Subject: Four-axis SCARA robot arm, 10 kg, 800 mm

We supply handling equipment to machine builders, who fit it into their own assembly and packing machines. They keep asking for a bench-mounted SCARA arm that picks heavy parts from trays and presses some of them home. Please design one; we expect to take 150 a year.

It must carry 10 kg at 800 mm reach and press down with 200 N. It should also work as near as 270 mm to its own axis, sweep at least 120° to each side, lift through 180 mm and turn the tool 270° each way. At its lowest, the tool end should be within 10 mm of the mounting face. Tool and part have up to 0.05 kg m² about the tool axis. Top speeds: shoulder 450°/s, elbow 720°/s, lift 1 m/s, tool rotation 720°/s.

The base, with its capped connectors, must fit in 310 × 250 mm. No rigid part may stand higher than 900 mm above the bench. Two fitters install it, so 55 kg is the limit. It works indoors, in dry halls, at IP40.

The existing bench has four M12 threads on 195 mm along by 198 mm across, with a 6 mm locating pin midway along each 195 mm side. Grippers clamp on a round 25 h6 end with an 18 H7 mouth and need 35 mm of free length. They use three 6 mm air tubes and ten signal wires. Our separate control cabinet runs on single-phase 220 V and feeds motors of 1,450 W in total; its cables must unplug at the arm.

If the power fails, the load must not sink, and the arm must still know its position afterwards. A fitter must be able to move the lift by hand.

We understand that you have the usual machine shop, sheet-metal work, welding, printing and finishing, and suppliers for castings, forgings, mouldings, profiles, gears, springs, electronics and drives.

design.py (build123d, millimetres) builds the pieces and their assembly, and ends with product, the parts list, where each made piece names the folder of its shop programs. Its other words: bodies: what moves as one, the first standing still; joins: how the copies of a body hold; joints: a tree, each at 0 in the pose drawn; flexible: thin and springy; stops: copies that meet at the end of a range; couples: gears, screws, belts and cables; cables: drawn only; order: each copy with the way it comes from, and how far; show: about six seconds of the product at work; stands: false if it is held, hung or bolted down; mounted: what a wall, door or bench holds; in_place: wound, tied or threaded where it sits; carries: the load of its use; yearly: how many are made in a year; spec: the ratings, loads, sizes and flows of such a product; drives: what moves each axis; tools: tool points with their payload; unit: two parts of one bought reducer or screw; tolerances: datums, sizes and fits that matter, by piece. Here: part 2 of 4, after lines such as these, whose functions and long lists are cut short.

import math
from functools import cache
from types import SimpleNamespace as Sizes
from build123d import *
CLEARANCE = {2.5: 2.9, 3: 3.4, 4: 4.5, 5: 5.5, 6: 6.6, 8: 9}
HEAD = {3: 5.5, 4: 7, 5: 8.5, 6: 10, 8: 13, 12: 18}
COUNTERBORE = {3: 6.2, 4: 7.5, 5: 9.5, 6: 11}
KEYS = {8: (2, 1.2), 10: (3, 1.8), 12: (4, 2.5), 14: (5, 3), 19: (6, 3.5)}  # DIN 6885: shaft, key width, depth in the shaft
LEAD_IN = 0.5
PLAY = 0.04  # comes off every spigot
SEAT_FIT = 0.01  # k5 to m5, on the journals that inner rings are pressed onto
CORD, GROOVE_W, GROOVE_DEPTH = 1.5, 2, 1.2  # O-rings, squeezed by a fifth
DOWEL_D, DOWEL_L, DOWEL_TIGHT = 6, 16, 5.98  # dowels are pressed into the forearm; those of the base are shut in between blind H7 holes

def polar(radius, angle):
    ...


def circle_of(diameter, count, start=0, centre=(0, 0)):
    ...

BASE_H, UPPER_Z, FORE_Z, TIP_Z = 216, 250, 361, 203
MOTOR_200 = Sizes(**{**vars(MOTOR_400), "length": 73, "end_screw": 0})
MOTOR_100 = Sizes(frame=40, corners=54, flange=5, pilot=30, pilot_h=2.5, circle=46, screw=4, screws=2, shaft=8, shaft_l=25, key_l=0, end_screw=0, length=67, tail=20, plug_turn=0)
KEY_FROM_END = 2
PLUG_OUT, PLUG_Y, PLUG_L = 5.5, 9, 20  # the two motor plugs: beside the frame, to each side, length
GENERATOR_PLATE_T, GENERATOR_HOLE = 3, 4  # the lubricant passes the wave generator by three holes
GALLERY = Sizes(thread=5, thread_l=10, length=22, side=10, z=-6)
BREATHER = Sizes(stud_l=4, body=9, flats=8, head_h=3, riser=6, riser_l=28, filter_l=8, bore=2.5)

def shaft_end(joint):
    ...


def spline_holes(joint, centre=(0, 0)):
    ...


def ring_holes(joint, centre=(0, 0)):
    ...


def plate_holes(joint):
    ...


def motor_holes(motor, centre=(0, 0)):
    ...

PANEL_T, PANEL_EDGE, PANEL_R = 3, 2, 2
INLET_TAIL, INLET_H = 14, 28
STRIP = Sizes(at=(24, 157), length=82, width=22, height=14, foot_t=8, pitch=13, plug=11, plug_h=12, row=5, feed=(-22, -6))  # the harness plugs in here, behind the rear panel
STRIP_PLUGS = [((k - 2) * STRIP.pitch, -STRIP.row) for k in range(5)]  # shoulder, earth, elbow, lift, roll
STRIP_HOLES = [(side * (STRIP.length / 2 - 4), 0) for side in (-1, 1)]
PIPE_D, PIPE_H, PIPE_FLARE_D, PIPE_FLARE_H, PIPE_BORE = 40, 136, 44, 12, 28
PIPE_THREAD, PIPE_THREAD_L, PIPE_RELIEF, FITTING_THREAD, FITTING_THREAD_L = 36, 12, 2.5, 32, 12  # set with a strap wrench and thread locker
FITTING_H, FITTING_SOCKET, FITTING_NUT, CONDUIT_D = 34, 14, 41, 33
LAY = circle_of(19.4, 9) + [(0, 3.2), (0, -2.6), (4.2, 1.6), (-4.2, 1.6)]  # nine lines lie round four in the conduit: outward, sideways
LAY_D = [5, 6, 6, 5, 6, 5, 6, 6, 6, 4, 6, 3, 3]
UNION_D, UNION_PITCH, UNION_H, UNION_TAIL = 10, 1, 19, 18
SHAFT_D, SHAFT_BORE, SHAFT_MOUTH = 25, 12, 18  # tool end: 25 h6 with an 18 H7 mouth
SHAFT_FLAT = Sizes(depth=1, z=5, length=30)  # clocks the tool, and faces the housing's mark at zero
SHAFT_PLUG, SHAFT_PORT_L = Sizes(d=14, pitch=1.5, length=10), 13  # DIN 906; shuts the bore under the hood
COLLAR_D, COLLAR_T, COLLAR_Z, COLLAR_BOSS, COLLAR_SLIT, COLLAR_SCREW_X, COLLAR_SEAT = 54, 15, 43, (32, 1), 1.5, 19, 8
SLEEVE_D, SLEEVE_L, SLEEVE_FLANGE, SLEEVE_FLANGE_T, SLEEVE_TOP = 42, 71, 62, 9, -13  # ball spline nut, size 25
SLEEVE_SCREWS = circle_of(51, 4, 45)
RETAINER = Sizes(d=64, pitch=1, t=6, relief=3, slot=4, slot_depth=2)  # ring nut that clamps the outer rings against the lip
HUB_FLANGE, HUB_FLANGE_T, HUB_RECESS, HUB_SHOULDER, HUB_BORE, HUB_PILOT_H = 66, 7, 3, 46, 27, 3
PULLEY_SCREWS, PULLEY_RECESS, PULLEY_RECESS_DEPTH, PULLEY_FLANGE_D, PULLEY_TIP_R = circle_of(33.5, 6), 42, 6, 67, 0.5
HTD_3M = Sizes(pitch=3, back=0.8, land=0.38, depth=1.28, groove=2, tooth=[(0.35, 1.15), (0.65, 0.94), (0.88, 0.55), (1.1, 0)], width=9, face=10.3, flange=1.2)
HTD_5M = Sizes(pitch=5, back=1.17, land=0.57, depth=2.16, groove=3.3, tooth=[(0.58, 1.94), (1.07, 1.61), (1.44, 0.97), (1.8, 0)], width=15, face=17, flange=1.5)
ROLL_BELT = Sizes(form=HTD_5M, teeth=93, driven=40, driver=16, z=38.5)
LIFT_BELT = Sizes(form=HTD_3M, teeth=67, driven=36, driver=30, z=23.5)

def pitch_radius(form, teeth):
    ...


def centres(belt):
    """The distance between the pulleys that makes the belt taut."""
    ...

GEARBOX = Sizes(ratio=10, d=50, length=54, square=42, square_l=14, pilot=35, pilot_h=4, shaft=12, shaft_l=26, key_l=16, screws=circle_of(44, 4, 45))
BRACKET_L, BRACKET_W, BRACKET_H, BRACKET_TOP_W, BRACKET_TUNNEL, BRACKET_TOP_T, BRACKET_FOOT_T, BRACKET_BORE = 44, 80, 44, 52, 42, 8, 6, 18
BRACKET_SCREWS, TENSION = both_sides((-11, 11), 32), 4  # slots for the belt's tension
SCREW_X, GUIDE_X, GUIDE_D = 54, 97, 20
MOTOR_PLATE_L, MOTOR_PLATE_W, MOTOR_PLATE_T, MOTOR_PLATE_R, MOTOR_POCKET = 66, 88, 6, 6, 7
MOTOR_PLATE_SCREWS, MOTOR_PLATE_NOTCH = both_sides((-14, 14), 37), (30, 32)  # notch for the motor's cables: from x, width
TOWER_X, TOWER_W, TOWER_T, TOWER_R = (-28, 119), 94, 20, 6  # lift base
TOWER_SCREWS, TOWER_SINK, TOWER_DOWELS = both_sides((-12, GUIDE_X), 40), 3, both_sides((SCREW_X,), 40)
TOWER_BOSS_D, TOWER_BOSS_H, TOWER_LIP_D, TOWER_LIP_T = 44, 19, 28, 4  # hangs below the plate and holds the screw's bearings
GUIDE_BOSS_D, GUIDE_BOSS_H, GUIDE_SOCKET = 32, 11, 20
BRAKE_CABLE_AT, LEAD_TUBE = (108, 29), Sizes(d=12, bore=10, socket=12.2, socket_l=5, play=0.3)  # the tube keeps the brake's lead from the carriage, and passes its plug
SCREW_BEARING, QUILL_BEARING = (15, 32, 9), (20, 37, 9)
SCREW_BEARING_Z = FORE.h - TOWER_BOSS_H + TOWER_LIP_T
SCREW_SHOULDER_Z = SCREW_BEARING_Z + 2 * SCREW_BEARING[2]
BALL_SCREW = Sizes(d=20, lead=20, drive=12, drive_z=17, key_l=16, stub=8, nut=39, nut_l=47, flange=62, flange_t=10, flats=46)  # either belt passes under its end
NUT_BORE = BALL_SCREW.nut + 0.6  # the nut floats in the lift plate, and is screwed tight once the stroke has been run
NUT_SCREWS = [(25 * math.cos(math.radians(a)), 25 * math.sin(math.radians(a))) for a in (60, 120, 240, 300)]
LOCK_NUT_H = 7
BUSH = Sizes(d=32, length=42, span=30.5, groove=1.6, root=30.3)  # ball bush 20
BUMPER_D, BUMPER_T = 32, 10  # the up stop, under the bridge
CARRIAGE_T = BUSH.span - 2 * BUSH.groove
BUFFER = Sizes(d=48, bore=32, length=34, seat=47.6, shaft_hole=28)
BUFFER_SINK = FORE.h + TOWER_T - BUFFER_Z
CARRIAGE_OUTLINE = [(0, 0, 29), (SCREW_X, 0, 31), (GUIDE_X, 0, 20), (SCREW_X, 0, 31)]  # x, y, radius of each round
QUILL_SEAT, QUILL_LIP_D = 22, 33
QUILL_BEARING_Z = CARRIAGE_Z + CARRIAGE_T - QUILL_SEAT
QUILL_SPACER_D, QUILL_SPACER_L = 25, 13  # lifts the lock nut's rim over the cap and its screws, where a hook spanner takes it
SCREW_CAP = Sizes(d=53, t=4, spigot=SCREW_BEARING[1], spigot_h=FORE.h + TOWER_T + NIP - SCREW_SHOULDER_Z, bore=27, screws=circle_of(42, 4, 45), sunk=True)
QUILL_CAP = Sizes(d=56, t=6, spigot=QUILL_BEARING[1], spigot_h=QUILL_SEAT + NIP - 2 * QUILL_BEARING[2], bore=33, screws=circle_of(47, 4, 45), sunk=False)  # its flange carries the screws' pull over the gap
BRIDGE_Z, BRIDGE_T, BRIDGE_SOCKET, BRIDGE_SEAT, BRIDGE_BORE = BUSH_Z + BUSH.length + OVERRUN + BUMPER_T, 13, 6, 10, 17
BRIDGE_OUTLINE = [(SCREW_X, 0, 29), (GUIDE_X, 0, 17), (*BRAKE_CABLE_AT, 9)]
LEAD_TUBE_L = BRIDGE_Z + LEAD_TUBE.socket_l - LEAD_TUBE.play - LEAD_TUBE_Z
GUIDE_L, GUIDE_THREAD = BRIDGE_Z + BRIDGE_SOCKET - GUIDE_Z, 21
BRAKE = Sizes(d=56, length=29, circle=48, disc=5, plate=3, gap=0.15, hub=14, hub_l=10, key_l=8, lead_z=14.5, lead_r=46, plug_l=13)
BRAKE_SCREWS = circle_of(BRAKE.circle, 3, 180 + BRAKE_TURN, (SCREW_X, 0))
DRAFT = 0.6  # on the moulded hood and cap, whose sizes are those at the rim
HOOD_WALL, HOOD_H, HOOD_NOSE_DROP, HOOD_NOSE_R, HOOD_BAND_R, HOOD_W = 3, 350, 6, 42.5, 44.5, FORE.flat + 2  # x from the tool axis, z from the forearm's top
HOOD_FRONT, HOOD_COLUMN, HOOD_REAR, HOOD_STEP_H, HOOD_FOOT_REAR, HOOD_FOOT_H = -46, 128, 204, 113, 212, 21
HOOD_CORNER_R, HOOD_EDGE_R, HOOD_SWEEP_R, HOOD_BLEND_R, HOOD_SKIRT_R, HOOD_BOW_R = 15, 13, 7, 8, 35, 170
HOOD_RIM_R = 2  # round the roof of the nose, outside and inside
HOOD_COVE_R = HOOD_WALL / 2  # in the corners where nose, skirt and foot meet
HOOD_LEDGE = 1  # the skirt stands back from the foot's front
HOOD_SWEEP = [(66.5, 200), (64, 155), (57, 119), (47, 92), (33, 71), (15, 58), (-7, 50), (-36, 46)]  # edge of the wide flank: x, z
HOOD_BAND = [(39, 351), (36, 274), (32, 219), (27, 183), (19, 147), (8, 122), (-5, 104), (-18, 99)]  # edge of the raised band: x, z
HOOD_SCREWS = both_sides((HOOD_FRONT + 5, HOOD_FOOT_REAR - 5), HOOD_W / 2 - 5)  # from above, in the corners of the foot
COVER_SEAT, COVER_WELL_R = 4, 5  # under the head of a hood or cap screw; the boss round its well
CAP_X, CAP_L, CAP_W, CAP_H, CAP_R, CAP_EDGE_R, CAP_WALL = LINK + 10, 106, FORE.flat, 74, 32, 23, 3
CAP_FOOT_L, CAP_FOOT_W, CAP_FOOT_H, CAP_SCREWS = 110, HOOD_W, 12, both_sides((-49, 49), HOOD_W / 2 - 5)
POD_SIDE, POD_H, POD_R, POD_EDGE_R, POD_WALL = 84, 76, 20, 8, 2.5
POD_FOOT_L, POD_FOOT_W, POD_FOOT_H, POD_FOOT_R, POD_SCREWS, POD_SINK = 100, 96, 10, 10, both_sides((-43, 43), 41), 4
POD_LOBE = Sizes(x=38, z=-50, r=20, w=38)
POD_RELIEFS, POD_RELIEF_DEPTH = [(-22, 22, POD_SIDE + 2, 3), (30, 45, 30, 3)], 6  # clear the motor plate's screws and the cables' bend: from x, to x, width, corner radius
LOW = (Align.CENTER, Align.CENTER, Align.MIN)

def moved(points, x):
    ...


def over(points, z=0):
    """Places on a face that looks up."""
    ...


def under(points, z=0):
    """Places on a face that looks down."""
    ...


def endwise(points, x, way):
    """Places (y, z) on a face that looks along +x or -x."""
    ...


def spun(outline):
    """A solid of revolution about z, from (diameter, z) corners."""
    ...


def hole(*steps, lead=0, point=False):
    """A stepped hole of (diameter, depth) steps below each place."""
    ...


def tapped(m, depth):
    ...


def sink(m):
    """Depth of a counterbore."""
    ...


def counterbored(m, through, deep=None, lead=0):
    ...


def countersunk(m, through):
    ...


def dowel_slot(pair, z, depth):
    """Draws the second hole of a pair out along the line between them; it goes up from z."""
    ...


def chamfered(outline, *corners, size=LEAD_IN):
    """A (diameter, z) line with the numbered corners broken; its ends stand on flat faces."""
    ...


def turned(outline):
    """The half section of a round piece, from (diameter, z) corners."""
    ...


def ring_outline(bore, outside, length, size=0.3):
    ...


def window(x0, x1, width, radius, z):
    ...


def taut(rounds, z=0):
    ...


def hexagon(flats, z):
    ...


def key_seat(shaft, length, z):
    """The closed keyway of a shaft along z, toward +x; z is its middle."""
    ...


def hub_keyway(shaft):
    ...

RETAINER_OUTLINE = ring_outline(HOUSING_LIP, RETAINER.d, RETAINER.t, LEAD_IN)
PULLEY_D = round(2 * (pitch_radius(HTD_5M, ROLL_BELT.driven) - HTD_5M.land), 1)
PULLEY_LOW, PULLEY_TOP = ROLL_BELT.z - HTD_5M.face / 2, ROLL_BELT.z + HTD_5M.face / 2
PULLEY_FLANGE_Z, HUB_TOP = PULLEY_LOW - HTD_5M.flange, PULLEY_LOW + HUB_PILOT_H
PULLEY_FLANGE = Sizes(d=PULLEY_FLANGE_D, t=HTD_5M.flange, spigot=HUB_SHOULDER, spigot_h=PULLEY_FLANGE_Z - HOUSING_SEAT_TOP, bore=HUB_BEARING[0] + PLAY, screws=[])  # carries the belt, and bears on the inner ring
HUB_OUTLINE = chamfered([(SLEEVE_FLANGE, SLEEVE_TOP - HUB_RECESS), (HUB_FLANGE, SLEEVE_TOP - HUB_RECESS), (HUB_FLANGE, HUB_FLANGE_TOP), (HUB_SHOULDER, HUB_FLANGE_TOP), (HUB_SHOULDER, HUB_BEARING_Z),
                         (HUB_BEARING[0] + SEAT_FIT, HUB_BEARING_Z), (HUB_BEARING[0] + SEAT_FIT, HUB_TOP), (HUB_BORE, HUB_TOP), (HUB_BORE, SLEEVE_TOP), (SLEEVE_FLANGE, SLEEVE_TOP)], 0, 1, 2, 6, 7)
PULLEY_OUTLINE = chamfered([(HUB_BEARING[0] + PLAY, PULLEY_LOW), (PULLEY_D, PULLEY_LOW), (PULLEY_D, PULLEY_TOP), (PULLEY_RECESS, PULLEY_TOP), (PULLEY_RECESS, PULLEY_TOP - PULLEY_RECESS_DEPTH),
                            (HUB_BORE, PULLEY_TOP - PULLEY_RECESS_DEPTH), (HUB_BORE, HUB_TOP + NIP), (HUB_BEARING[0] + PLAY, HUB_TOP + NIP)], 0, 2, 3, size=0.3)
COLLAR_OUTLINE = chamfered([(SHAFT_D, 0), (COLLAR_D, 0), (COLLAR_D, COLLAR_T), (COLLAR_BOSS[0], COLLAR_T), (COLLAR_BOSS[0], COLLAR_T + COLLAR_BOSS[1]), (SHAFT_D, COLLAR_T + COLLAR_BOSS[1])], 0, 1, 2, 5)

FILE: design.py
def make_spline_hub():
    with BuildPart() as hub:
        revolve(turned(HUB_OUTLINE), axis=Axis.Z)
        with Locations(*under(SLEEVE_SCREWS, SLEEVE_TOP)):
            hole((5, HUB_FLANGE_T))
        with Locations(*over(PULLEY_SCREWS, HUB_TOP)):
            tapped(3, 10.5)
    return hub.part


def make_bearing_retainer():
    with BuildPart() as retainer:
        revolve(turned(RETAINER_OUTLINE), axis=Axis.Z)
        with PolarLocations(RETAINER.d / 2, 4):  # for a face spanner
            Box(RETAINER.d / 2, RETAINER.slot, RETAINER.slot_depth, align=LOW, mode=Mode.SUBTRACT)
    return retainer.part


def make_pulley_flange():
    with BuildPart() as flange:
        revolve(turned(cap_outline(PULLEY_FLANGE)), axis=Axis.Z)
    return flange.part


def grooves(form, teeth, outside, z):
    """The round-bottomed tooth gaps of a pulley; one lies on +x."""
    with BuildSketch(Plane.XY.offset(z)) as gaps:
        with PolarLocations(outside / 2 - form.depth + form.groove, teeth):
            SlotOverall(2 * form.groove, form.groove)
    return gaps.sketch


GAP_HALF = HTD_5M.groove / 2
GAP_ROOT = PULLEY_D / 2 - HTD_5M.depth + GAP_HALF  # centre of the round bottom
TIP_CIRCLE, TIP_SPAN = PULLEY_D / 2 - PULLEY_TIP_R, GAP_HALF + PULLEY_TIP_R  # the centre of a tooth's rounded tip, from the axis and from the bottom's centre
TIP_ANGLE = math.degrees(math.acos((TIP_CIRCLE**2 + GAP_ROOT**2 - TIP_SPAN**2) / (2 * TIP_CIRCLE * GAP_ROOT)))
TIP_CENTRE = polar(TIP_CIRCLE, TIP_ANGLE)
GAP_FLANK = (GAP_ROOT + (TIP_CENTRE[0] - GAP_ROOT) * GAP_HALF / TIP_SPAN, TIP_CENTRE[1] * GAP_HALF / TIP_SPAN)  # where bottom and tip meet


def make_roll_pulley():
    with BuildSketch() as gap:
        with BuildLine():
            rim, away = polar(PULLEY_D / 2, TIP_ANGLE), polar(PULLEY_D / 2 + 1, TIP_ANGLE)
            bottom = RadiusArc((GAP_ROOT - GAP_HALF, 0), GAP_FLANK, GAP_HALF)
            TangentArc(GAP_FLANK, rim, tangent=bottom % 1)
            Polyline(rim, away, (away[0], 0))
            mirror(about=Plane.XZ)
        make_face()
    with BuildPart() as pulley:
        revolve(turned(PULLEY_OUTLINE), axis=Axis.Z)
        with BuildSketch(Plane.XY.offset(PULLEY_LOW)):
            with PolarLocations(0, ROLL_BELT.driven):
                add(gap.sketch)
        extrude(amount=HTD_5M.face, mode=Mode.SUBTRACT)
        with Locations(*over(PULLEY_SCREWS, PULLEY_TOP)):
            hole((CLEARANCE[3], PULLEY_TOP - HUB_TOP))
    return pulley.part


def slots(points, m):
    with BuildSketch() as cut:
        with Locations(*points):
            SlotCenterToCenter(TENSION, CLEARANCE[m])
    return cut.sketch


def make_roll_bracket():
    with BuildPart() as bracket:
        with BuildSketch(Plane.YZ):  # a hat, which the belt runs through
            Rectangle(BRACKET_W, BRACKET_FOOT_T, align=(Align.CENTER, Align.MIN))
            Rectangle(BRACKET_TOP_W, BRACKET_H, align=(Align.CENTER, Align.MIN))
            Rectangle(BRACKET_TUNNEL, BRACKET_H - BRACKET_TOP_T, align=(Align.CENTER, Align.MIN), mode=Mode.SUBTRACT)
        extrude(amount=BRACKET_L / 2, both=True)
        with Locations((0, 0, BRACKET_H)):
            hole((GEARBOX.pilot, GEARBOX.pilot_h + 0.3), (BRACKET_BORE, BRACKET_TOP_T), lead=LEAD_IN)
        with Locations(*under(GEARBOX.screws, BRACKET_H - BRACKET_TOP_T)):
            counterbored(4, BRACKET_TOP_T)
        extrude(slots(BRACKET_SCREWS, 5), amount=BRACKET_FOOT_T, mode=Mode.SUBTRACT)
    return bracket.part


COLLAR_SCREW = Location((COLLAR_SCREW_X, -COLLAR_SEAT, COLLAR_T / 2), (90, 0, 0))


def make_stop_collar():
    with BuildPart() as collar:
        revolve(turned(COLLAR_OUTLINE), axis=Axis.Z)
        with Locations(COLLAR_SCREW * Pos(0, 0, COLLAR_D / 2)):
            hole((COUNTERBORE[4], COLLAR_D / 2), (CLEARANCE[4], COLLAR_D / 2 + COLLAR_SEAT), (4, COLLAR_D + COLLAR_SEAT))
        Box(COLLAR_D, COLLAR_SLIT, 3 * COLLAR_T, align=(Align.MIN, Align.CENTER, Align.CENTER), mode=Mode.SUBTRACT)
    return collar.part


# ================================================================== lift axis; x = 0 of base, plate and bridge is the tool axis
def make_lift_motor_plate():
    with BuildPart() as plate:
        extrude(window(-MOTOR_PLATE_L / 2, MOTOR_PLATE_L / 2, MOTOR_PLATE_W, MOTOR_PLATE_R, 0), amount=MOTOR_PLATE_T)
        extrude(window(MOTOR_PLATE_NOTCH[0], MOTOR_PLATE_L, MOTOR_PLATE_NOTCH[1], MOTOR_PLATE_T / 2, 0), amount=MOTOR_PLATE_T, mode=Mode.SUBTRACT)
        with Locations(*under([(0, 0)])):
            hole((MOTOR_200.pilot, MOTOR_PLATE_T), lead=LEAD_IN)
        with Locations(*under(motor_holes(MOTOR_200))):
            hole((MOTOR_200.screw, MOTOR_PLATE_T))
        extrude(slots(MOTOR_PLATE_SCREWS, 4), amount=MOTOR_PLATE_T, mode=Mode.SUBTRACT)
    return plate.part


def make_lift_base():
    with BuildPart() as base:
        extrude(window(*TOWER_X, TOWER_W, TOWER_R, 0), amount=TOWER_T)
        with Locations((SCREW_X, 0, -TOWER_BOSS_H)):
            Cylinder(TOWER_BOSS_D / 2, TOWER_BOSS_H, align=LOW)
        with Locations((GUIDE_X, 0, TOWER_T)):
            Cylinder(GUIDE_BOSS_D / 2, GUIDE_BOSS_H, align=LOW)
        with Locations((0, 0, TOWER_T)):  # the buffer's seat, round the tool shaft
            hole((BUFFER.seat, BUFFER_SINK), (BUFFER.shaft_hole, TOWER_T), lead=LEAD_IN)
        with Locations((SCREW_X, 0, TOWER_T)):  # the screw's fixed bearings
            hole((SCREW_BEARING[1], TOWER_T + TOWER_BOSS_H - TOWER_LIP_T), (TOWER_LIP_D, TOWER_T + TOWER_BOSS_H), lead=LEAD_IN)
        with Locations((GUIDE_X, 0, TOWER_T + GUIDE_BOSS_H)):
            hole((GUIDE_D, GUIDE_SOCKET), (CLEARANCE[8], TOWER_T + GUIDE_BOSS_H), lead=LEAD_IN)
        with Locations(*over(moved(SCREW_CAP.screws, SCREW_X), TOWER_T)):
            tapped(4, 11)
        with Locations(*over(TOWER_SCREWS, TOWER_T)):
            counterbored(5, TOWER_T, TOWER_SINK)
        with Locations(*over(TOWER_DOWELS[:1], TOWER_T)):
            hole((DOWEL_D, TOWER_T))
        dowel_slot(TOWER_DOWELS, 0, TOWER_T)
        with Locations(*over([BRAKE_CABLE_AT], TOWER_T)):
            hole((LEAD_TUBE.socket, LEAD_TUBE.socket_l), (LEAD_TUBE.bore, TOWER_T))
    return base.part


def cap_outline(cap):
    """z = 0 stands just clear of the housing; the spigot bears on the outer ring, or the pulley flange's on the inner."""
    return chamfered([(cap.bore, -cap.spigot_h), (cap.spigot - 0.1, -cap.spigot_h), (cap.spigot - 0.1, 0), (cap.d, 0), (cap.d, cap.t), (cap.bore, cap.t)], 1, 3, 4, 5)


def bearing_cap(cap):
    with BuildPart() as part:
        revolve(turned(cap_outline(cap)), axis=Axis.Z)
        with Locations(*over(cap.screws, cap.t)):
            if cap.sunk:
                countersunk(4, cap.t)
            else:
                hole((CLEARANCE[4], cap.t))
    return part.part


def make_screw_bearing_cap():
    return bearing_cap(SCREW_CAP)


def make_quill_bearing_cap():
    return bearing_cap(QUILL_CAP)


QUILL_SPACER_OUTLINE = ring_outline(QUILL_BEARING[0] + 0.1, QUILL_SPACER_D, QUILL_SPACER_L)


def make_quill_spacer():
    with BuildPart() as spacer:
        revolve(turned(QUILL_SPACER_OUTLINE), axis=Axis.Z)
    return spacer.part


def make_brake_lead_tube():
    with BuildPart() as tube:
        with BuildSketch():
            Circle(LEAD_TUBE.d / 2)
            Circle(LEAD_TUBE.bore / 2, mode=Mode.SUBTRACT)
        extrude(amount=LEAD_TUBE_L)
    return tube.part


GUIDE_OUTLINE = chamfered([(0, 0), (GUIDE_D, 0), (GUIDE_D, GUIDE_L), (0, GUIDE_L)], 1, 2, size=1)


def make_guide_post():
    with BuildPart() as post:
        revolve(turned(GUIDE_OUTLINE), axis=Axis.Z)
        with Locations(*under([(0, 0)]), *over([(0, 0)], GUIDE_L)):
            tapped(8, GUIDE_THREAD)
    return post.part


BUMPER_BORE = GUIDE_D - 1  # stretched over the post


def make_lift_bumper():
    with BuildPart() as bumper:
        with BuildSketch():
            Circle(BUMPER_D / 2)
            Circle(BUMPER_BORE / 2, mode=Mode.SUBTRACT)
        extrude(amount=BUMPER_T)
    return bumper.part


BUFFER_OUTLINE = ring_outline(BUFFER.bore, BUFFER.d, BUFFER.length, LEAD_IN)


def make_lift_buffer():
    with BuildPart() as buffer:
        revolve(turned(BUFFER_OUTLINE), axis=Axis.Z)
    return buffer.part


def make_lift_plate():
    with BuildPart() as plate:
        extrude(taut(CARRIAGE_OUTLINE), amount=CARRIAGE_T)
        with Locations((0, 0, CARRIAGE_T)):  # the spline shaft's bearings
            hole((QUILL_BEARING[1], QUILL_SEAT), (QUILL_LIP_D, CARRIAGE_T), lead=LEAD_IN)
        with Locations(*over(QUILL_CAP.screws, CARRIAGE_T)):
            tapped(4, 10)
        for x, d in ((SCREW_X, NUT_BORE), (GUIDE_X, BUSH.d)):
            with Locations(*under([(x, 0)])):
                hole((d, CARRIAGE_T), lead=LEAD_IN)
        with Locations(*under(moved(NUT_SCREWS, SCREW_X))):
            tapped(5, 12)
    return plate.part


def make_bridge():
    """Steel, because the brake's disc rubs on its top."""
    with BuildPart() as bridge:
        extrude(taut(BRIDGE_OUTLINE), amount=BRIDGE_T)
        with Locations(*under([(SCREW_X, 0)])):  # the floating bearing
            hole((SCREW_BEARING[1], BRIDGE_SEAT), (BRIDGE_BORE, BRIDGE_T), lead=LEAD_IN)
        with Locations(*under([(GUIDE_X, 0)])):
            hole((GUIDE_D, BRIDGE_SOCKET), (CLEARANCE[8], BRIDGE_T), lead=LEAD_IN)
        with Locations(*under(BRAKE_SCREWS)):
            hole((3, BRIDGE_T))
        with Locations(*under([BRAKE_CABLE_AT])):
            hole((LEAD_TUBE.socket, LEAD_TUBE.socket_l), (LEAD_TUBE.bore, BRIDGE_T))
    return bridge.part


# ================================================================== covers
def screw_wells(points, foot_h):
    """Sinks a cover's screws into its foot."""
    well, bore = foot_h - COVER_SEAT, CLEARANCE[3]
    with Locations(*over(points, foot_h)):
        add(spun([(0, 0), (COUNTERBORE[3] + 0.03 * well, 0), (COUNTERBORE[3], -well), (bore + 0.1, -well), (bore, -foot_h), (0, -foot_h)]), mode=Mode.SUBTRACT)


def foot_room(plan, screws):
    """A cover's foot is hollow, but for the screws' wells in its corners."""
    z = plan.vertices()[0].Z
    with BuildSketch(Plane.XY.offset(z)) as foot:
        add(plan.moved(Pos(0, 0, -z)))
        with Locations(*[(x + math.copysign(COVER_WELL_R, x), y + math.copysign(COVER_WELL_R, y)) for x, y in screws]):
            RectangleRounded(4 * COVER_WELL_R, 4 * COVER_WELL_R, COVER_WELL_R, mode=Mode.SUBTRACT)
    return foot.sketch


def hood_plan(front, rear, corner, inset):
    """The front of foot and skirt is bowed out between its corners."""
    with BuildSketch(Plane.XY.offset(-inset)) as plan:
        with Locations((front + math.sqrt(HOOD_BOW_R**2 - (HOOD_W / 2) ** 2), 0)):
            Circle(HOOD_BOW_R - inset)
        with Locations((rear, 0)):
            Rectangle(2 * HOOD_BOW_R, HOOD_W + PLAY - 2 * inset, align=(Align.MAX, Align.CENTER), mode=Mode.INTERSECT)
        fillet(plan.vertices().filter_by(lambda v: abs(v.Y) > 1), corner)
    return plan.sketch


def hood_sides(inset):
    with BuildSketch(Plane.YZ) as section:
        with Locations((0, -inset)):
            Trapezoid(HOOD_W - 2 * inset, HOOD_H + 20, 90 - DRAFT, align=(Align.CENTER, Align.MIN))
    extrude(section.sketch, amount=2 * HOOD_REAR, both=True, mode=Mode.INTERSECT)


def hood_body(inset):
    """The column, which blends into the rear step over the roll motor."""
    low, top, step, lean = -inset, HOOD_H - inset, HOOD_STEP_H - inset, math.tan(math.radians(DRAFT))
    front, column, rear = HOOD_FRONT - 20, HOOD_COLUMN - inset, HOOD_REAR - inset
    with BuildPart() as body:
        with BuildSketch(Plane.XZ) as side:
            Polygon((front, low), (rear, low), (rear - lean * HOOD_STEP_H, step), (column - lean * HOOD_STEP_H, step), (column - lean * HOOD_H, top), (front, top), align=None)
            step_corner, blend, top_corner = [side.vertices().sort_by_distance((x, z))[0] for x, z in ((rear, step), (column, step), (column, top))]
            fillet([step_corner, top_corner], HOOD_CORNER_R - inset)
            fillet(side.vertices().sort_by_distance(blend)[0], HOOD_BLEND_R + inset)
        extrude(amount=HOOD_W, both=True)
        hood_sides(inset)
        fillet([e for e in body.edges() if abs(e.center().Y) > HOOD_W / 4 and e.center().X > front + 1 and e.center().Z > low + 1], HOOD_EDGE_R - inset)
        extrude(hood_plan(HOOD_FRONT + HOOD_LEDGE, rear + 2 * HOOD_SKIRT_R, HOOD_SKIRT_R - inset, inset), amount=HOOD_H + 10, taper=DRAFT, mode=Mode.INTERSECT)  # the skirt's corners
    return body.part

def hood_nose(radius, inset):
    """Its roof falls toward the front."""
    top, front = HOOD_H - inset, HOOD_FRONT + inset - 10
    with BuildPart() as nose:
        with BuildSketch(Plane.XY.offset(-inset)):
            Circle(radius - inset)
            Rectangle(HOOD_COLUMN - 2 * HOOD_CORNER_R, 2 * (radius - inset), align=(Align.MIN, Align.CENTER))
        extrude(amount=HOOD_H, taper=DRAFT)
        with BuildSketch(Plane.XZ):
            tip, ridge = (front, top - HOOD_NOSE_DROP - 2), (HOOD_SWEEP[0][0] - 10, top)
            with BuildLine():
                Polyline(tip, (front, top + 10), (ridge[0], top + 10), ridge)
                TangentArc(ridge, tip, tangent=(-1, 0))
            make_face()
        extrude(amount=HOOD_W, both=True, mode=Mode.SUBTRACT)
        rim = [e for e in nose.edges() if e.bounding_box().min.Z > tip[1] and (abs(e.center().Y) > 1 or e.center().X < 0)]
        fillet(rim, HOOD_RIM_R)
    return nose.part


def hood_cove():
    """Fills the corner between the nose and the skirt's top; it runs out where the sweep rises."""
    skirt, r = HOOD_SWEEP[-1][1], HOOD_COVE_R
    root = HOOD_BAND_R - math.tan(math.radians(DRAFT)) * (skirt + r)
    with BuildPart() as cove:
        with BuildSketch(Plane.YZ):
            with Locations((root, skirt)):
                Rectangle(2 * r - PLAY, 2 * r)
            with Locations((root + r - PLAY, skirt + r - PLAY)):
                Circle(r, mode=Mode.SUBTRACT)
        revolve(axis=Axis.Z, revolution_arc=180)
    return cove.part


@cache
def hood_shell(inset):
    """The hood's outside above its foot, or with an inset the room in it."""
    low, top, half = -inset, HOOD_H - inset, HOOD_W / 2 - inset
    front, rear, lean = HOOD_FRONT + inset - 10, HOOD_REAR + 10, math.tan(math.radians(DRAFT))
    sweep_line = [(x + inset, z - inset) for x, z in HOOD_SWEEP]
    band_line = [(x + inset, z - inset) for x, z in HOOD_BAND]
    with BuildPart() as flank:  # the wide body, which sweeps down from the roof to a skirt round the nose
        with BuildSketch(Plane.XZ):
            with BuildLine():
                (x, z), (_, skirt) = sweep_line[0], sweep_line[-1]
                Spline(*sweep_line, tangents=((-2 * lean, -1), (-1, 0)))
                Polyline(sweep_line[-1], (front, skirt), (front, low), (rear, low), (rear, top + 10), (x + 2 * lean * (top + 10 - z), top + 10), (x, z))
            make_face()
        extrude(amount=HOOD_W, both=True)
        hood_sides(inset)
        fillet([e for e in flank.edges() if abs(e.center().Y) > half - 5 and front + 1 < e.center().X < HOOD_COLUMN and low + 20 < e.center().Z < top], HOOD_SWEEP_R - inset)
        add(hood_body(inset), mode=Mode.INTERSECT)
        if inset:  # under the skirt's top
            fillet([e for e in flank.edges() if abs(e.center().Z - skirt) < 0.01 and e.center().X < HOOD_FRONT], HOOD_COVE_R)
    with BuildPart() as band:  # stands a little proud of the nose
        add(hood_nose(HOOD_BAND_R, inset))
        with BuildSketch(Plane.XZ):
            with BuildLine():
                Spline(*band_line, tangents=((-0.03, -1), (-1, 0)))
                Polyline(band_line[-1], (front, band_line[-1][1]), (front, top + 10), (band_line[0][0], top + 10), band_line[0])
            make_face()
        extrude(amount=half, both=True, mode=Mode.SUBTRACT)
    with BuildPart() as form:
        add([hood_nose(HOOD_NOSE_R, inset), band.part, flank.part])
    return form.part


def hood_form():
    with BuildPart() as form:
        extrude(hood_plan(HOOD_FRONT, HOOD_FOOT_REAR, 2, 0), amount=HOOD_FOOT_H, taper=DRAFT)
        hood_sides(0)
        add([hood_shell(0), hood_cove()])
        screw_wells(HOOD_SCREWS, HOOD_FOOT_H)
    return form.part


def hood_room():
    with BuildPart() as room:
        extrude(foot_room(hood_plan(HOOD_FRONT, HOOD_FOOT_REAR - HOOD_WALL, 2, HOOD_WALL), HOOD_SCREWS), amount=HOOD_FOOT_H, taper=DRAFT)
        hood_sides(HOOD_WALL)
        fillet(room.edges().group_by(Axis.Z)[-1].sort_by(Axis.X)[-1], HOOD_COVE_R)
        add(hood_shell(HOOD_WALL))
    return room.part


def make_hood():
    with BuildPart() as hood:
        add(hood_form())
        add(hood_room(), mode=Mode.SUBTRACT)
    return hood.part


def rounded_box(length, width, height, corner, edge, z=0, draft=0):
    with BuildPart() as box:
        extrude(window(-length / 2, length / 2, width, corner, z), amount=height - z, taper=draft)
        fillet(box.edges().group_by(Axis.Z)[-1 if height > 0 else 0], edge)
    return box.part


def cap_form():
    with BuildPart() as form:
        add(rounded_box(CAP_L, CAP_W, CAP_H, CAP_R, CAP_EDGE_R, draft=DRAFT))
        extrude(window(-CAP_FOOT_L / 2, CAP_FOOT_L / 2, CAP_FOOT_W, 2, 0), amount=CAP_FOOT_H, taper=DRAFT)
        screw_wells(CAP_SCREWS, CAP_FOOT_H)
    return form.part


def cap_room():
    with BuildPart() as room:
        add(rounded_box(CAP_L - 2 * CAP_WALL, CAP_W - 2 * CAP_WALL, CAP_H - CAP_WALL, CAP_R - CAP_WALL, CAP_EDGE_R - CAP_WALL, -1, DRAFT))
        extrude(foot_room(window(CAP_WALL - CAP_FOOT_L / 2, CAP_FOOT_L / 2 - CAP_WALL, CAP_FOOT_W - 2 * CAP_WALL, 2, -1), CAP_SCREWS), amount=CAP_FOOT_H - CAP_WALL + 1, taper=DRAFT)
    return room.part


def make_elbow_cap():
    with BuildPart() as cap:
        add(cap_form())
        add(cap_room(), mode=Mode.SUBTRACT)
    return cap.part


def make_motor_pod():
    with BuildPart() as pod:
        add(rounded_box(POD_SIDE, POD_SIDE, -POD_H, POD_R, POD_EDGE_R))
        extrude(window(-POD_FOOT_L / 2, POD_FOOT_L / 2, POD_FOOT_W, POD_FOOT_R, 0), amount=-POD_FOOT_H)
        with Locations(Location((POD_LOBE.x, 0, POD_LOBE.z), (90, 0, 0))):  # room behind the motor's plugs
            Cylinder(POD_LOBE.r, POD_LOBE.w)
            Cylinder(POD_LOBE.r - POD_WALL, POD_LOBE.w - 2 * POD_WALL, mode=Mode.SUBTRACT)
        add(rounded_box(POD_SIDE - 2 * POD_WALL, POD_SIDE - 2 * POD_WALL, POD_WALL - POD_H, POD_R - POD_WALL, POD_EDGE_R - POD_WALL, 1), mode=Mode.SUBTRACT)
        for relief in POD_RELIEFS:
            extrude(window(*relief, 0), amount=-POD_RELIEF_DEPTH, mode=Mode.SUBTRACT)
        with Locations(*under(POD_SCREWS, -POD_FOOT_H)):
            counterbored(3, POD_FOOT_H, POD_SINK)
    return pod.part


# ================================================================== bought: servo motors; z = 0 is the flange's face and the shaft points up
def stator_bore(motor):
    return round(0.55 * motor.frame)


def motor_case(motor):
    front, back = motor.flange + 4, motor.length - motor.tail
    with BuildPart() as case:
        with BuildSketch():
            Rectangle(motor.frame, motor.frame)
            Circle(motor.corners / 2, mode=Mode.INTERSECT)
        extrude(amount=-back)
        with BuildSketch(Plane.XY.offset(-motor.flange)):  # the corners are cut away behind the flange
            with PolarLocations(motor.circle / 2 + 5, 4, 45):
                SlotCenterToCenter(10, HEAD[motor.screw] + 1)
        extrude(amount=-back, mode=Mode.SUBTRACT)
        add(spun(chamfered([(0, 0), (motor.pilot, 0), (motor.pilot, motor.pilot_h), (0, motor.pilot_h)], 2)))
        with Locations(*over(motor_holes(motor))):
            hole((CLEARANCE[motor.screw], motor.flange))
        with Locations((0, 0, -front)):
            hole((0.8 * motor.frame, back - front - 5))
        with Locations((0, 0, motor.pilot_h)):
            hole((motor.shaft + 0.1, motor.length))
    return case.part


def motor_stator(motor):
    top, low, outside, bore = -motor.flange - 5, motor.tail + 6 - motor.length, 0.8 * motor.frame, stator_bore(motor)
    with BuildPart() as stator:  # lamination stack between its two winding heads
        revolve(turned([(bore, top - 5), (bore + 2, top - 5), (bore + 2, top), (outside - 3, top), (outside - 3, top - 5), (outside, top - 5),
                        (outside, low + 5), (outside - 3, low + 5), (outside - 3, low), (bore + 2, low), (bore + 2, low + 5), (bore, low + 5)]), axis=Axis.Z)
    return stator.part


def key_middle(unit):
    return unit.shaft_l - KEY_FROM_END - unit.key_l / 2


def motor_rotor(motor):
    top, low, drum, disc = -motor.flange - 4.05, motor.tail + 5.05 - motor.length, stator_bore(motor) - 1, 8 - motor.length
    with BuildPart() as rotor:  # shaft, bearing shoulders, magnet drum and the encoder's disc
        revolve(turned(chamfered([(0, motor.shaft_l), (motor.shaft, motor.shaft_l), (motor.shaft, top), (motor.shaft + 5, top), (motor.shaft + 5, top - 6), (drum, top - 6), (drum, low + 6),
                                  (motor.shaft + 5, low + 6), (motor.shaft + 5, low), (motor.shaft, low), (motor.shaft, disc + 1), (drum, disc + 1), (drum, disc), (0, disc)], 1)), axis=Axis.Z)
        if motor.key_l:
            key_seat(motor.shaft, motor.key_l, key_middle(motor))
        if motor.end_screw:
            with Locations((0, 0, motor.shaft_l)):
                hole((motor.end_screw, 16))
    return rotor.part


def plug_middle(motor):
    return motor.tail / 2 - motor.length + 2


def motor_encoder(motor):
    with BuildPart() as cap:
        with BuildSketch(Plane.XY.offset(-motor.length)):
            Rectangle(motor.frame, motor.frame)
            Rectangle(motor.circle - HEAD[motor.screw] - 1, motor.circle - HEAD[motor.screw] - 1, rotation=45, mode=Mode.INTERSECT)
        extrude(amount=motor.tail)
        chamfer(cap.edges().group_by(Axis.Z)[0], 2)
        with Locations((0, 0, motor.tail - motor.length)):
            hole((stator_bore(motor) + 4, motor.tail - 3))
        with Locations(*[(motor.frame / 2, side * PLUG_Y, plug_middle(motor)) for side in (-1, 1)]):  # sockets for power and feedback
            Box(8, 6, 10, mode=Mode.SUBTRACT)
    return cap.part


def motor_plugs(motor):
    with BuildPart() as plugs:
        with Locations(*[(motor.frame / 2, side * PLUG_Y, plug_middle(motor)) for side in (-1, 1)]):
            Box(9, 12, PLUG_L - 4, align=(Align.MIN, Align.CENTER, Align.CENTER))
            Box(8, 6, 10)
        with Locations(*[Location((motor.frame / 2 + PLUG_OUT, side * PLUG_Y, plug_middle(motor)), (0, motor.plug_turn, 0)) for side in (-1, 1)]):
            Cylinder(3.4, PLUG_L / 2 + 2, align=LOW)
    return plugs.part


def plug_mouth(motor, side):
    """Where a cable enters its plug; z points along the cable."""
    return Location((motor.frame / 2 + PLUG_OUT, side * PLUG_Y, plug_middle(motor)), (0, motor.plug_turn, 0)) * Pos(0, 0, PLUG_L / 2 + 2)


@cache
def make_key(shaft, length):
    width = KEYS[shaft][0]
    with BuildPart() as key:
        with BuildSketch():
            SlotOverall(length, width)
        extrude(amount=width)
        chamfer(key.faces().sort_by(Axis.Z)[0].edges() + key.faces().sort_by(Axis.Z)[-1].edges(), 0.3 if width > 4 else 0.2)
    return key.part


def in_keyway(shaft, z):
    """The place of a key in a shaft along z, toward +x."""
    return Location((shaft / 2 - KEYS[shaft][1], 0, z), (0, 90, 0))


# ================================================================== bought: strain wave units
HAT_T = 5  # flange of the flexspline
SPLINE_THREAD = 15


def seal_groove(bore, z, way):
    inside, floor = bore - (GROOVE_W - CORD), z + way * GROOVE_DEPTH
    add(spun([(inside, z), (inside + 2 * GROOVE_W, z), (inside + 2 * GROOVE_W, floor), (inside, floor)]), mode=Mode.SUBTRACT)


def circular_spline(joint):
    with BuildPart() as spline:
        revolve(turned(chamfered([(joint.flex + 2, 0), (joint.pilot, 0), (joint.pilot, joint.spline_h), (joint.flex + 2, joint.spline_h)], 1)), axis=Axis.Z)
        seal_groove(joint.spline_seal, 0, 1)
        with Locations(*under(spline_holes(joint))):
            hole((CLEARANCE[joint.screw], joint.spline_h))
    return spline.part


def raceway(joint, gap):
    """The crossed rollers' track, from the bottom up."""
    d, middle = joint.pilot + gap, (joint.step + joint.length - HAT_T) / 2 + 1
    return [(d, middle - 3.5), (d + 7, middle), (d, middle + 3.5)]


def bearing_inner_ring(joint):
    top = joint.length - HAT_T
    with BuildPart() as ring:
        revolve(turned([(joint.flex + 5, joint.spline_h), (joint.pilot, joint.spline_h), *raceway(joint, 0), (joint.pilot, top - 0.5), (joint.flex + 5, top - 0.5)]), axis=Axis.Z)
        with Locations(*under(spline_holes(joint), joint.spline_h)):
            hole((joint.screw, SPLINE_THREAD))
    return ring.part


def bearing_outer_ring(joint):
    top = joint.length - HAT_T
    with BuildPart() as ring:
        revolve(turned([(joint.pilot + 0.1, joint.step), *raceway(joint, 0.1), (joint.pilot + 0.1, top), (joint.outside, top), (joint.outside, joint.step)]), axis=Axis.Z)
        with Locations(*under(ring_holes(joint), joint.step)):
            hole((HEAD[joint.screw] + 0.3, sink(joint.screw)), (CLEARANCE[joint.screw], top))
    return ring.part


def flexspline(joint):
    top, boss = joint.length, joint.pilot + 1
    with BuildPart() as hat:  # toothed mouth, thin wall, diaphragm and flange
        revolve(turned(chamfered([(joint.flex, 1), (joint.flex + 1.9, 1), (joint.flex + 1.9, joint.spline_h), (joint.flex + 1.2, joint.spline_h), (joint.flex + 1.2, top - 3), (boss, top - 3), (boss, top - HAT_T),
                                  (joint.outside, top - HAT_T), (joint.outside, top), (boss, top), (boss, top - 2.3), (joint.flex, top - 2.3)], 8)), axis=Axis.Z)
        seal_groove(joint.ring_seal, top, -1)
        with Locations(*over(ring_holes(joint), top)):
            hole((CLEARANCE[joint.screw], HAT_T))
    return hat.part


GENERATOR_THREAD = 11


def wave_generator(joint):
    top, cam = shaft_end(joint), joint.flex - 0.1
    with BuildPart() as generator:  # keyed hub, cam and its thin ball bearing
        revolve(turned(chamfered([(joint.motor.shaft, -joint.hub_h), (joint.hub, -joint.hub_h), (joint.hub, 3), (0.75 * cam, 3), (0.75 * cam, 1.5), (cam, 1.5), (cam, joint.spline_h + 1), (0.75 * cam, joint.spline_h + 1),
                                  (0.75 * cam, top), (joint.motor.shaft, top)], 0, 6)), axis=Axis.Z)
        hub_keyway(joint.motor.shaft)
        with Locations(*over(plate_holes(joint), top)):
            hole((joint.plate_screw, GENERATOR_THREAD))
        with Locations(*over(circle_of(joint.plate + GENERATOR_HOLE + 2, 3), top)):
            hole((GENERATOR_HOLE, top))
    return generator.part


@cache
def make_o_ring(bore):
    with BuildPart() as ring:
        Torus((bore + CORD) / 2, CORD / 2)
    return ring.part


# ================================================================== bought: lift and roll
@cache
def make_bearing(size, outer):
    """Ball bearing (bore, outside, width); the row of balls is drawn with the outer ring."""
    bore, outside, width = size
    middle, ball = (bore + outside) / 4, 0.13 * (outside - bore)
    with BuildPart() as ring:
        revolve(turned(ring_outline(2 * middle + 1.2 * ball, outside, width) if outer else ring_outline(bore, 2 * middle - 1.2 * ball, width)), axis=Axis.Z)
        with Locations((0, 0, width / 2)):
            Torus(middle, ball + 0.03 * (not outer), mode=Mode.ADD if outer else Mode.SUBTRACT)
    return ring.part


@cache
def make_lock_nut(thread, outside):
    """Its narrow face, on z = 0, bears on the inner ring only."""
    with BuildPart() as nut:
        revolve(turned([(thread, 0), (thread + 5, 0), (thread + 5, 1), (outside, 2.5), (outside, LOCK_NUT_H), (thread, LOCK_NUT_H)]), axis=Axis.Z)
        with PolarLocations(outside / 2, 4):
            Box(4, 4, 3 * LOCK_NUT_H, mode=Mode.SUBTRACT)
    return nut.part


SPLINE_TRACKS, TRACK_R, TRACK_OUT = 4, 2, 13.5
QUILL_SHOULDER = FORE_Z + QUILL_BEARING_Z - TIP_Z
QUILL_NUT_Z = QUILL_SHOULDER + 2 * QUILL_BEARING[2] + QUILL_SPACER_L
QUILL_THREAD = (QUILL_NUT_Z, QUILL_NUT_Z + LOCK_NUT_H + 2)


def make_spline_shaft():
    """z = 0 is the tool end."""
    journal, top = QUILL_BEARING[0], QUILL_THREAD[1]
    with BuildPart() as shaft:
        revolve(turned(chamfered([(SHAFT_MOUTH, 0), (SHAFT_D, 0), (SHAFT_D, QUILL_SHOULDER), (journal, QUILL_SHOULDER), (journal, top), (SHAFT_PLUG.d, top), (SHAFT_PLUG.d, top - SHAFT_PORT_L),
                                  (SHAFT_BORE, top - SHAFT_PORT_L), (SHAFT_BORE, 25), (SHAFT_MOUTH, 25)], 0, 1, 2, 4)), axis=Axis.Z)
        with Locations((0, 0, COLLAR_Z + COLLAR_T)):  # ball tracks
            with PolarLocations(TRACK_OUT, SPLINE_TRACKS, 45):
                Cylinder(TRACK_R, top, align=LOW, mode=Mode.SUBTRACT)
        with Locations((SHAFT_D / 2 - SHAFT_FLAT.depth, 0, SHAFT_FLAT.z)):
            Box(SHAFT_D, SHAFT_D, SHAFT_FLAT.length, align=(Align.MIN, Align.CENTER, Align.MIN), mode=Mode.SUBTRACT)
    return shaft.part


def make_spline_nut():
    """z = 0 is the flange's top."""
    bore = SHAFT_D + 0.1
    with BuildPart() as nut:
        revolve(turned(chamfered([(bore, 0), (SLEEVE_FLANGE, 0), (SLEEVE_FLANGE, -SLEEVE_FLANGE_T), (SLEEVE_D, -SLEEVE_FLANGE_T), (SLEEVE_D, -SLEEVE_L), (bore + 9, -SLEEVE_L), (bore + 9, 1 - SLEEVE_L), (bore, 1 - SLEEVE_L)], 0, 1, 4)), axis=Axis.Z)
        with Locations((0, 0, -SLEEVE_L / 2)):  # rows of balls
            with PolarLocations(TRACK_OUT, SPLINE_TRACKS, 45):
                Cylinder(TRACK_R - 0.03, SLEEVE_L - 20)
        with Locations(*over(SLEEVE_SCREWS)):
            hole((CLEARANCE[5], SLEEVE_FLANGE_T))
    return nut.part


SCREW_TOP = BRIDGE_Z + 0.5
SCREW_THREAD_Z = SCREW_BEARING_Z - LOCK_NUT_H - 2
SCREW_KEY_Z = BALL_SCREW.drive_z + KEY_FROM_END + BALL_SCREW.key_l / 2
BRAKE_Z = BRIDGE_Z + BRIDGE_T
BRAKE_KEY_Z = BRAKE_Z + BRAKE.hub_l / 2


def make_ball_screw():
    """z = 0 is the forearm's underside; the ball thread is drawn at its major diameter."""
    s, journal = BALL_SCREW, SCREW_BEARING[0]
    neck, end = SCREW_TOP + SCREW_BEARING[2], BRAKE_Z + BRAKE.hub_l + 2
    with BuildPart() as screw:
        revolve(turned(chamfered([(0, s.drive_z), (s.drive, s.drive_z), (s.drive, SCREW_THREAD_Z), (journal, SCREW_THREAD_Z), (journal, SCREW_SHOULDER_Z), (s.d, SCREW_SHOULDER_Z), (s.d, SCREW_TOP),
                                  (journal + SEAT_FIT, SCREW_TOP), (journal + SEAT_FIT, neck), (s.stub, neck), (s.stub, end), (0, end)], 1, 3, 8, 10)), axis=Axis.Z)
        key_seat(s.drive, s.key_l, SCREW_KEY_Z)
        key_seat(s.stub, BRAKE.key_l, BRAKE_KEY_Z)
    return screw.part


def make_ball_nut():
    """z = 0 is the flange's top."""
    s = BALL_SCREW
    with BuildPart() as nut:
        revolve(turned(chamfered([(s.d + 0.1, -s.flange_t), (s.flange, -s.flange_t), (s.flange, 0), (s.nut, 0), (s.nut, s.nut_l - s.flange_t), (s.d + 0.1, s.nut_l - s.flange_t)], 4)), axis=Axis.Z)
        Box(s.flats, s.flange, 3 * s.nut_l, mode=Mode.INTERSECT)
        with Locations(*over(NUT_SCREWS)):
            hole((CLEARANCE[5], s.flange_t))
    return nut.part


def make_ball_bush():
    with BuildPart() as bush:
        revolve(turned(ring_outline(GUIDE_D + 0.04, BUSH.d, BUSH.length, 0.6)), axis=Axis.Z)
        for z in ((BUSH.length - BUSH.span) / 2, (BUSH.length + CARRIAGE_T) / 2):
            add(spun([(BUSH.root, z), (BUSH.d, z), (BUSH.d, z + BUSH.groove), (BUSH.root, z + BUSH.groove)]), mode=Mode.SUBTRACT)
    return bush.part


CIRCLIP = Sizes(t=1.5, lug=5.2, back=3.6, hole=2.5, wide=5, gap=4.7)  # DIN 471, 32 x 1.5


def make_circlip():
    c, inner = CIRCLIP, BUSH.root / 2
    across = c.gap / 2 + c.wide / 2
    with BuildPart() as ring:
        with BuildSketch() as flat:
            with Locations((0, 0.2 * c.back)):  # the ring thins toward its lugs
                Circle(inner + 0.8 * c.back)
            with Locations((-across, -0.6 * inner), (across, -0.6 * inner)):
                Rectangle(c.wide, inner + c.lug, align=(Align.CENTER, Align.MAX))
            Circle(inner + c.lug, mode=Mode.INTERSECT)
            Circle(inner, mode=Mode.SUBTRACT)
            Rectangle(c.gap, inner + 2 * c.lug, align=(Align.CENTER, Align.MAX), mode=Mode.SUBTRACT)
            fillet(flat.vertices(), 0.15 * c.back)
            down = math.sqrt((inner + c.lug - c.hole) ** 2 - across**2)
            with Locations((-across, -down), (across, -down)):
                Circle(c.hole / 2, mode=Mode.SUBTRACT)
        extrude(amount=c.t)
    return ring.part


def make_brake_body():
    """Coil, armature and three sleeves; the leads point along +x and end in a keyed plug."""
    low, screws = BRAKE.disc + BRAKE.plate + BRAKE.gap, circle_of(BRAKE.circle, 3, 180)
    with BuildPart() as body:
        revolve(turned(chamfered([(BRAKE.hub + 1, low), (BRAKE.d, low), (BRAKE.d, BRAKE.length), (BRAKE.hub + 1, BRAKE.length)], 2)), axis=Axis.Z)
        revolve(turned(ring_outline(BRAKE.hub + 1, BRAKE.d - 1, BRAKE.plate)).moved(Pos(0, 0, BRAKE.disc + 0.03)), axis=Axis.Z)
        with Locations(*screws):
            Cylinder(2.75, low + 1, align=LOW)
        with Locations(*over(screws, BRAKE.length)):
            hole((3.2, BRAKE.length))
        with Locations(*endwise([(0, BRAKE.lead_z)], BRAKE.d / 2 - 1, 1)):
            Cylinder(2.5, BRAKE.lead_r - BRAKE.d / 2 + 1, align=LOW)
        with Locations((BRAKE.lead_r - BRAKE.plug_l / 2, 0, BRAKE.lead_z)):
            Box(BRAKE.plug_l, 7, 6)
    return body.part


def make_brake_disc():
    with BuildPart() as disc:
        revolve(turned([(BALL_SCREW.stub, 0.03), (BRAKE.circle - 7.5, 0.03), (BRAKE.circle - 7.5, BRAKE.disc), (BRAKE.hub, BRAKE.disc), (BRAKE.hub, BRAKE.hub_l), (BALL_SCREW.stub, BRAKE.hub_l)]), axis=Axis.Z)
        hub_keyway(BALL_SCREW.stub)
    return disc.part


GEARBOX_THREAD, CLAMP_D, CLAMP_Z, CLAMP_L, PLANETS_Z = 11, 24, 5 - GEARBOX.length, 9, (-24, -16)
CLAMP_SCREW = Location((7, -3, CLAMP_Z + CLAMP_L / 2), (90, 0, 0))


def make_gearbox_case():
    """z = 0 is the output face; the shaft points up and the motor sits below."""
    g = GEARBOX
    with BuildPart() as case:
        revolve(turned(chamfered([(0, g.pilot_h), (g.pilot, g.pilot_h), (g.pilot, 0), (g.d, 0), (g.d, g.square_l - g.length), (0, g.square_l - g.length)], 1)), axis=Axis.Z)
        extrude(window(-g.square / 2, g.square / 2, g.square, 3, -g.length), amount=g.square_l)
        with Locations(*under([(0, 0)], -g.length)):
            hole((MOTOR_100.pilot, 4), (CLAMP_D + 1, g.square_l + 1), (15, g.length + PLANETS_Z[0]), (32, g.length + PLANETS_Z[1] + 4), (g.shaft + 0.1, g.length + g.pilot_h))
        with Locations(*over(g.screws), *under(motor_holes(MOTOR_100), -g.length)):
            hole((4, GEARBOX_THREAD))
        with Locations(CLAMP_SCREW * Pos(0, 0, g.square)):  # lets a key through to the clamp screw
            hole((COUNTERBORE[3], g.square))
    return case.part


def make_gearbox_output():
    g, (low, high) = GEARBOX, PLANETS_Z
    with BuildPart() as carrier:  # shaft, planet carrier and three planets
        revolve(turned(chamfered([(0, g.shaft_l), (g.shaft, g.shaft_l), (g.shaft, high + 3.95), (30, high + 3.95), (30, high), (0, high)], 1)), axis=Axis.Z)
        with Locations(*over(circle_of(17.6, 3), low + 0.05)):
            Cylinder(7, high - low, align=LOW)
        key_seat(g.shaft, g.key_l, key_middle(g))
    return carrier.part


def make_gearbox_sun():
    (low, high), floor = PLANETS_Z, MOTOR_100.shaft_l - GEARBOX.length + 0.3
    with BuildPart() as sun:  # slit clamping hub for the motor's shaft, journal and sun pinion
        revolve(turned([(MOTOR_100.shaft, CLAMP_Z), (CLAMP_D, CLAMP_Z), (CLAMP_D, CLAMP_Z + CLAMP_L), (14.9, CLAMP_Z + CLAMP_L), (14.9, low - 0.1), (3.5, low - 0.1), (3.5, high - 0.1), (0, high - 0.1),
                        (0, floor), (MOTOR_100.shaft, floor)]), axis=Axis.Z)
        with Locations((0, 0, CLAMP_Z)):
            Box(CLAMP_D, 1, CLAMP_L + 5, align=(Align.MIN, Align.CENTER, Align.MIN), mode=Mode.SUBTRACT)
        with Locations(CLAMP_SCREW * Pos(0, 0, CLAMP_D)):
            hole((HEAD[3] + 0.2, CLAMP_D), (3.2, CLAMP_D + 3), (3, 2 * CLAMP_D))
    return sun.part


PULLEY_HUB_L = 7.5
# The lift's pulleys have one flange each, on opposite sides, so that the belt slips on; the gearbox's is steel, and shrunk on
LIFT_DRIVER = Sizes(form=HTD_3M, teeth=LIFT_BELT.driver, bore=MOTOR_200.shaft, tight=0, flanges=(-1,), hub=26, set_screw=4)
LIFT_DRIVEN = Sizes(form=HTD_3M, teeth=LIFT_BELT.driven, bore=BALL_SCREW.drive, tight=0, flanges=(-1,), hub=24, set_screw=4)
ROLL_DRIVER = Sizes(form=HTD_5M, teeth=ROLL_BELT.driver, bore=GEARBOX.shaft, tight=0.02, flanges=(-1, 1), hub=0)
SET_SCREW_L = 5


def set_screw_z(pulley):
    return -(pulley.form.face / 2 + pulley.form.flange + PULLEY_HUB_L / 2)


def set_screw_place(pulley):
    return Location((0, pulley.bore / 2 + SET_SCREW_L, set_screw_z(pulley)), (-90, 0, 0))


def make_pulley(pulley):
    """Flanged and keyed; z = 0 is the middle of the teeth and the hub is below."""
    form = pulley.form
    outside = 2 * (pitch_radius(form, pulley.teeth) - form.land)
    with BuildPart() as wheel:
        Cylinder(outside / 2, form.face)
        extrude(grooves(form, pulley.teeth, outside, -form.face / 2), amount=form.face, mode=Mode.SUBTRACT)
        with Locations(*[(0, 0, side * (form.face + form.flange) / 2) for side in pulley.flanges]):
            Cylinder(round(outside + 4) / 2, form.flange)
        if pulley.hub:
            with Locations((0, 0, set_screw_z(pulley))):
                Cylinder(pulley.hub / 2, PULLEY_HUB_L)
            with Locations(Location((0, 0, set_screw_z(pulley)), (90, 0, 0))):
                hole((pulley.set_screw, outside))
        Cylinder((pulley.bore - pulley.tight) / 2, 4 * form.face, mode=Mode.SUBTRACT)
        hub_keyway(pulley.bore)
    return wheel.part


def make_belt(belt):
    """The driven pulley turns about z, the driver lies toward +x; a tooth sits in the driven pulley's gap on -x."""
    form, span = belt.form, centres(belt)
    big, small = pitch_radius(form, belt.driven), pitch_radius(form, belt.driver)
    a = math.asin((big - small) / span)
    wrap, straight, half = big * (math.pi / 2 + a), span * math.cos(a), belt.teeth * form.pitch / 2

    def point(s, out):
        s = (s + half) % (2 * half) - half
        side, s = math.copysign(1, s), abs(s)
        if s < wrap:
            return -(big + out) * math.cos(s / big), side * (big + out) * math.sin(s / big)
        if s < wrap + straight:
            return (big + out) * math.sin(a) + (s - wrap) * math.cos(a), side * ((big + out) * math.cos(a) - (s - wrap) * math.sin(a))
        return span + (small + out) * math.cos((half - s) / small), side * (small + out) * math.sin((half - s) / small)

    tooth = [(-u, depth) for u, depth in form.tooth[::-1]] + form.tooth
    inside = [point(k * form.pitch + u, -form.land - depth) for k in range(belt.teeth) for u, depth in tooth]
    with BuildPart() as loop:
        back = taut([(0, 0, big + form.back), (span, 0, small + form.back)]).face().outer_wire()
        extrude(Face(back, [Wire.make_polygon(inside)]), amount=form.width / 2, both=True)
    return loop.part


def driver_turn(belt):
    """Turns the driver so that its gaps take the belt's teeth."""
    return 180 / belt.driver * (belt.teeth % 2)


# ================================================================== bought: fittings and connectors; z = 0 is the face that they sit on
def make_conduit_fitting():
    bore, body, collar = PIPE_BORE - 1, FITTING_NUT - 1, PIPE_FLARE_D
    with BuildPart() as fitting:
        revolve(turned([(bore, -FITTING_THREAD_L), (FITTING_THREAD - 2, -FITTING_THREAD_L), (FITTING_THREAD, 1 - FITTING_THREAD_L), (FITTING_THREAD, 0), (body, 0), (collar, 11), (collar - 2, 11), (collar - 2, 12),
                        (collar, 12), (collar, 15), (body, 15), (body, 30), (body - 3, FITTING_H), (CONDUIT_D + 0.4, FITTING_H), (CONDUIT_D + 0.4, FITTING_H - FITTING_SOCKET), (bore, FITTING_H - FITTING_SOCKET)]), axis=Axis.Z)
        with BuildSketch(Plane.XY.offset(16)):  # the nut that grips the conduit
            RegularPolygon(FITTING_NUT / 2, 6, major_radius=False)
            Circle(collar / 2, mode=Mode.INTERSECT)
            Circle(body / 2 - 1, mode=Mode.SUBTRACT)
        extrude(amount=11)
    return fitting.part


def make_harness_grip():
    """Rubber insert, squeezed in the conduit fitting; each hole takes its line"""
    with BuildPart() as grip:
        with BuildSketch():
            Circle((PIPE_BORE - 0.4) / 2)
            for place, d in zip(LAY, LAY_D):
                with Locations(place):
                    Circle(d / 2, mode=Mode.SUBTRACT)
        extrude(amount=FITTING_THREAD_L / 2, both=True)
    return grip.part


def make_breather():
    """Swivel elbow on a hollow screw; its riser stands along +y and ends in a sintered filter."""
    b = BREATHER
    with BuildPart() as breather:
        revolve(turned(chamfered([(0, -b.stud_l), (GALLERY.thread, -b.stud_l), (GALLERY.thread, 0), (b.body, 0), (b.body, b.body), (0, b.body)], 1)), axis=Axis.Z)
        extrude(hexagon(b.flats, b.body), amount=b.head_h)
        with Locations(Location((0, 0, b.body / 2), (-90, 0, 0))):
            Cylinder(b.riser / 2, b.riser_l, align=LOW)
            with Locations((0, 0, b.riser_l)):
                Cone(b.flats / 2, b.riser / 2, b.filter_l, align=LOW)
            Cylinder(b.bore / 2, b.riser_l + b.filter_l - 1, align=LOW, mode=Mode.SUBTRACT)
        with Locations(*under([(0, 0)], -b.stud_l)):
            hole((b.bore + 0.5, b.stud_l + b.body - 2))
    return breather.part


def make_air_union():
    """Bulkhead union for 6 mm tube."""
    with BuildPart() as union:
        revolve(turned([(0, 2 - UNION_TAIL), (UNION_D - 1, 2 - UNION_TAIL), (UNION_D, 2.5 - UNION_TAIL), (UNION_D, 0), (UNION_D, UNION_H - 4), (0, UNION_H - 4)]), axis=Axis.Z)
        extrude(hexagon(12, 0), amount=4)
        extrude(hexagon(11, 7), amount=5)
        Cylinder(3.1, 4 * UNION_H, mode=Mode.SUBTRACT)
    return union.part


def make_air_collets():
    with BuildPart() as collets:
        revolve(turned([(6.2, UNION_H - 4), (8, UNION_H - 4), (8, UNION_H - 2), (12, UNION_H - 2), (12, UNION_H), (6.2, UNION_H)]), axis=Axis.Z)
        revolve(turned([(6.2, 2 - UNION_TAIL), (8.6, 2 - UNION_TAIL), (8.6, -UNION_TAIL), (6.2, -UNION_TAIL)]), axis=Axis.Z)
    return collets.part


PANEL_NUT_T = 3.5


def make_panel_nut(thread, flats):
    with BuildPart() as nut:
        extrude(hexagon(flats, 0), amount=PANEL_NUT_T)
        Cylinder(thread / 2, 3 * PANEL_NUT_T, mode=Mode.SUBTRACT)
    return nut.part


def make_inlet(inlet):
    """Round connector with a keyed insert, drawn to the room under its cap"""
    tail, mouth = -INLET_TAIL - PANEL_T, inlet.shell - 4
    with BuildPart() as shell:
        revolve(turned([(0, tail), (inlet.barrel - 1, tail), (inlet.barrel, tail + 0.5), (inlet.barrel, 0), (inlet.cap, 0), (inlet.cap, 4), (inlet.shell, 4), (inlet.shell, 18), (mouth, 18), (mouth, 6), (0, 6)]), axis=Axis.Z)
        with Locations((0, 0, 6)):
            if inlet.male:  # pins round the earth pin, which leads
                Cylinder(inlet.contact / 2, 10, align=LOW)
                with Locations(*inlet.contacts):
                    Cylinder(inlet.contact / 2, 8, align=LOW)
            else:  # sockets in a solid insert
                Cylinder(mouth / 2 - 1.5, 10, align=LOW)
                with Locations(*inlet.contacts):
                    Cylinder(inlet.contact / 2, 10, align=LOW, mode=Mode.SUBTRACT)
            with Locations((0, mouth / 2)):
                Box(2, 2, 11, align=LOW)
    return shell.part


def make_inlet_cap(inlet):
    with BuildPart() as cap:
        with Locations((0, 0, 4)):
            Cylinder(inlet.cap / 2, INLET_H - 4, align=LOW)
        fillet(cap.edges().group_by(Axis.Z)[-1], 0.3 * inlet.cap)
        with Locations(*under([(0, 0)], 4)):
            hole((inlet.shell, 15))
    return cap.part


def make_plug_strip():
    """Terminals for the inlet's wires, and five keyed plugs in their sockets."""
    with BuildPart() as strip:
        Box(STRIP.length, STRIP.width, STRIP.foot_t, align=LOW)
        Box(len(STRIP_PLUGS) * STRIP.pitch, STRIP.width, STRIP.height, align=LOW)
        with Locations(*over(STRIP_PLUGS, STRIP.height)):
            Box(STRIP.plug, STRIP.plug, STRIP.plug_h, align=LOW)
        with Locations(*under(STRIP_HOLES)):
            hole((3, STRIP.foot_t))
    return strip.part
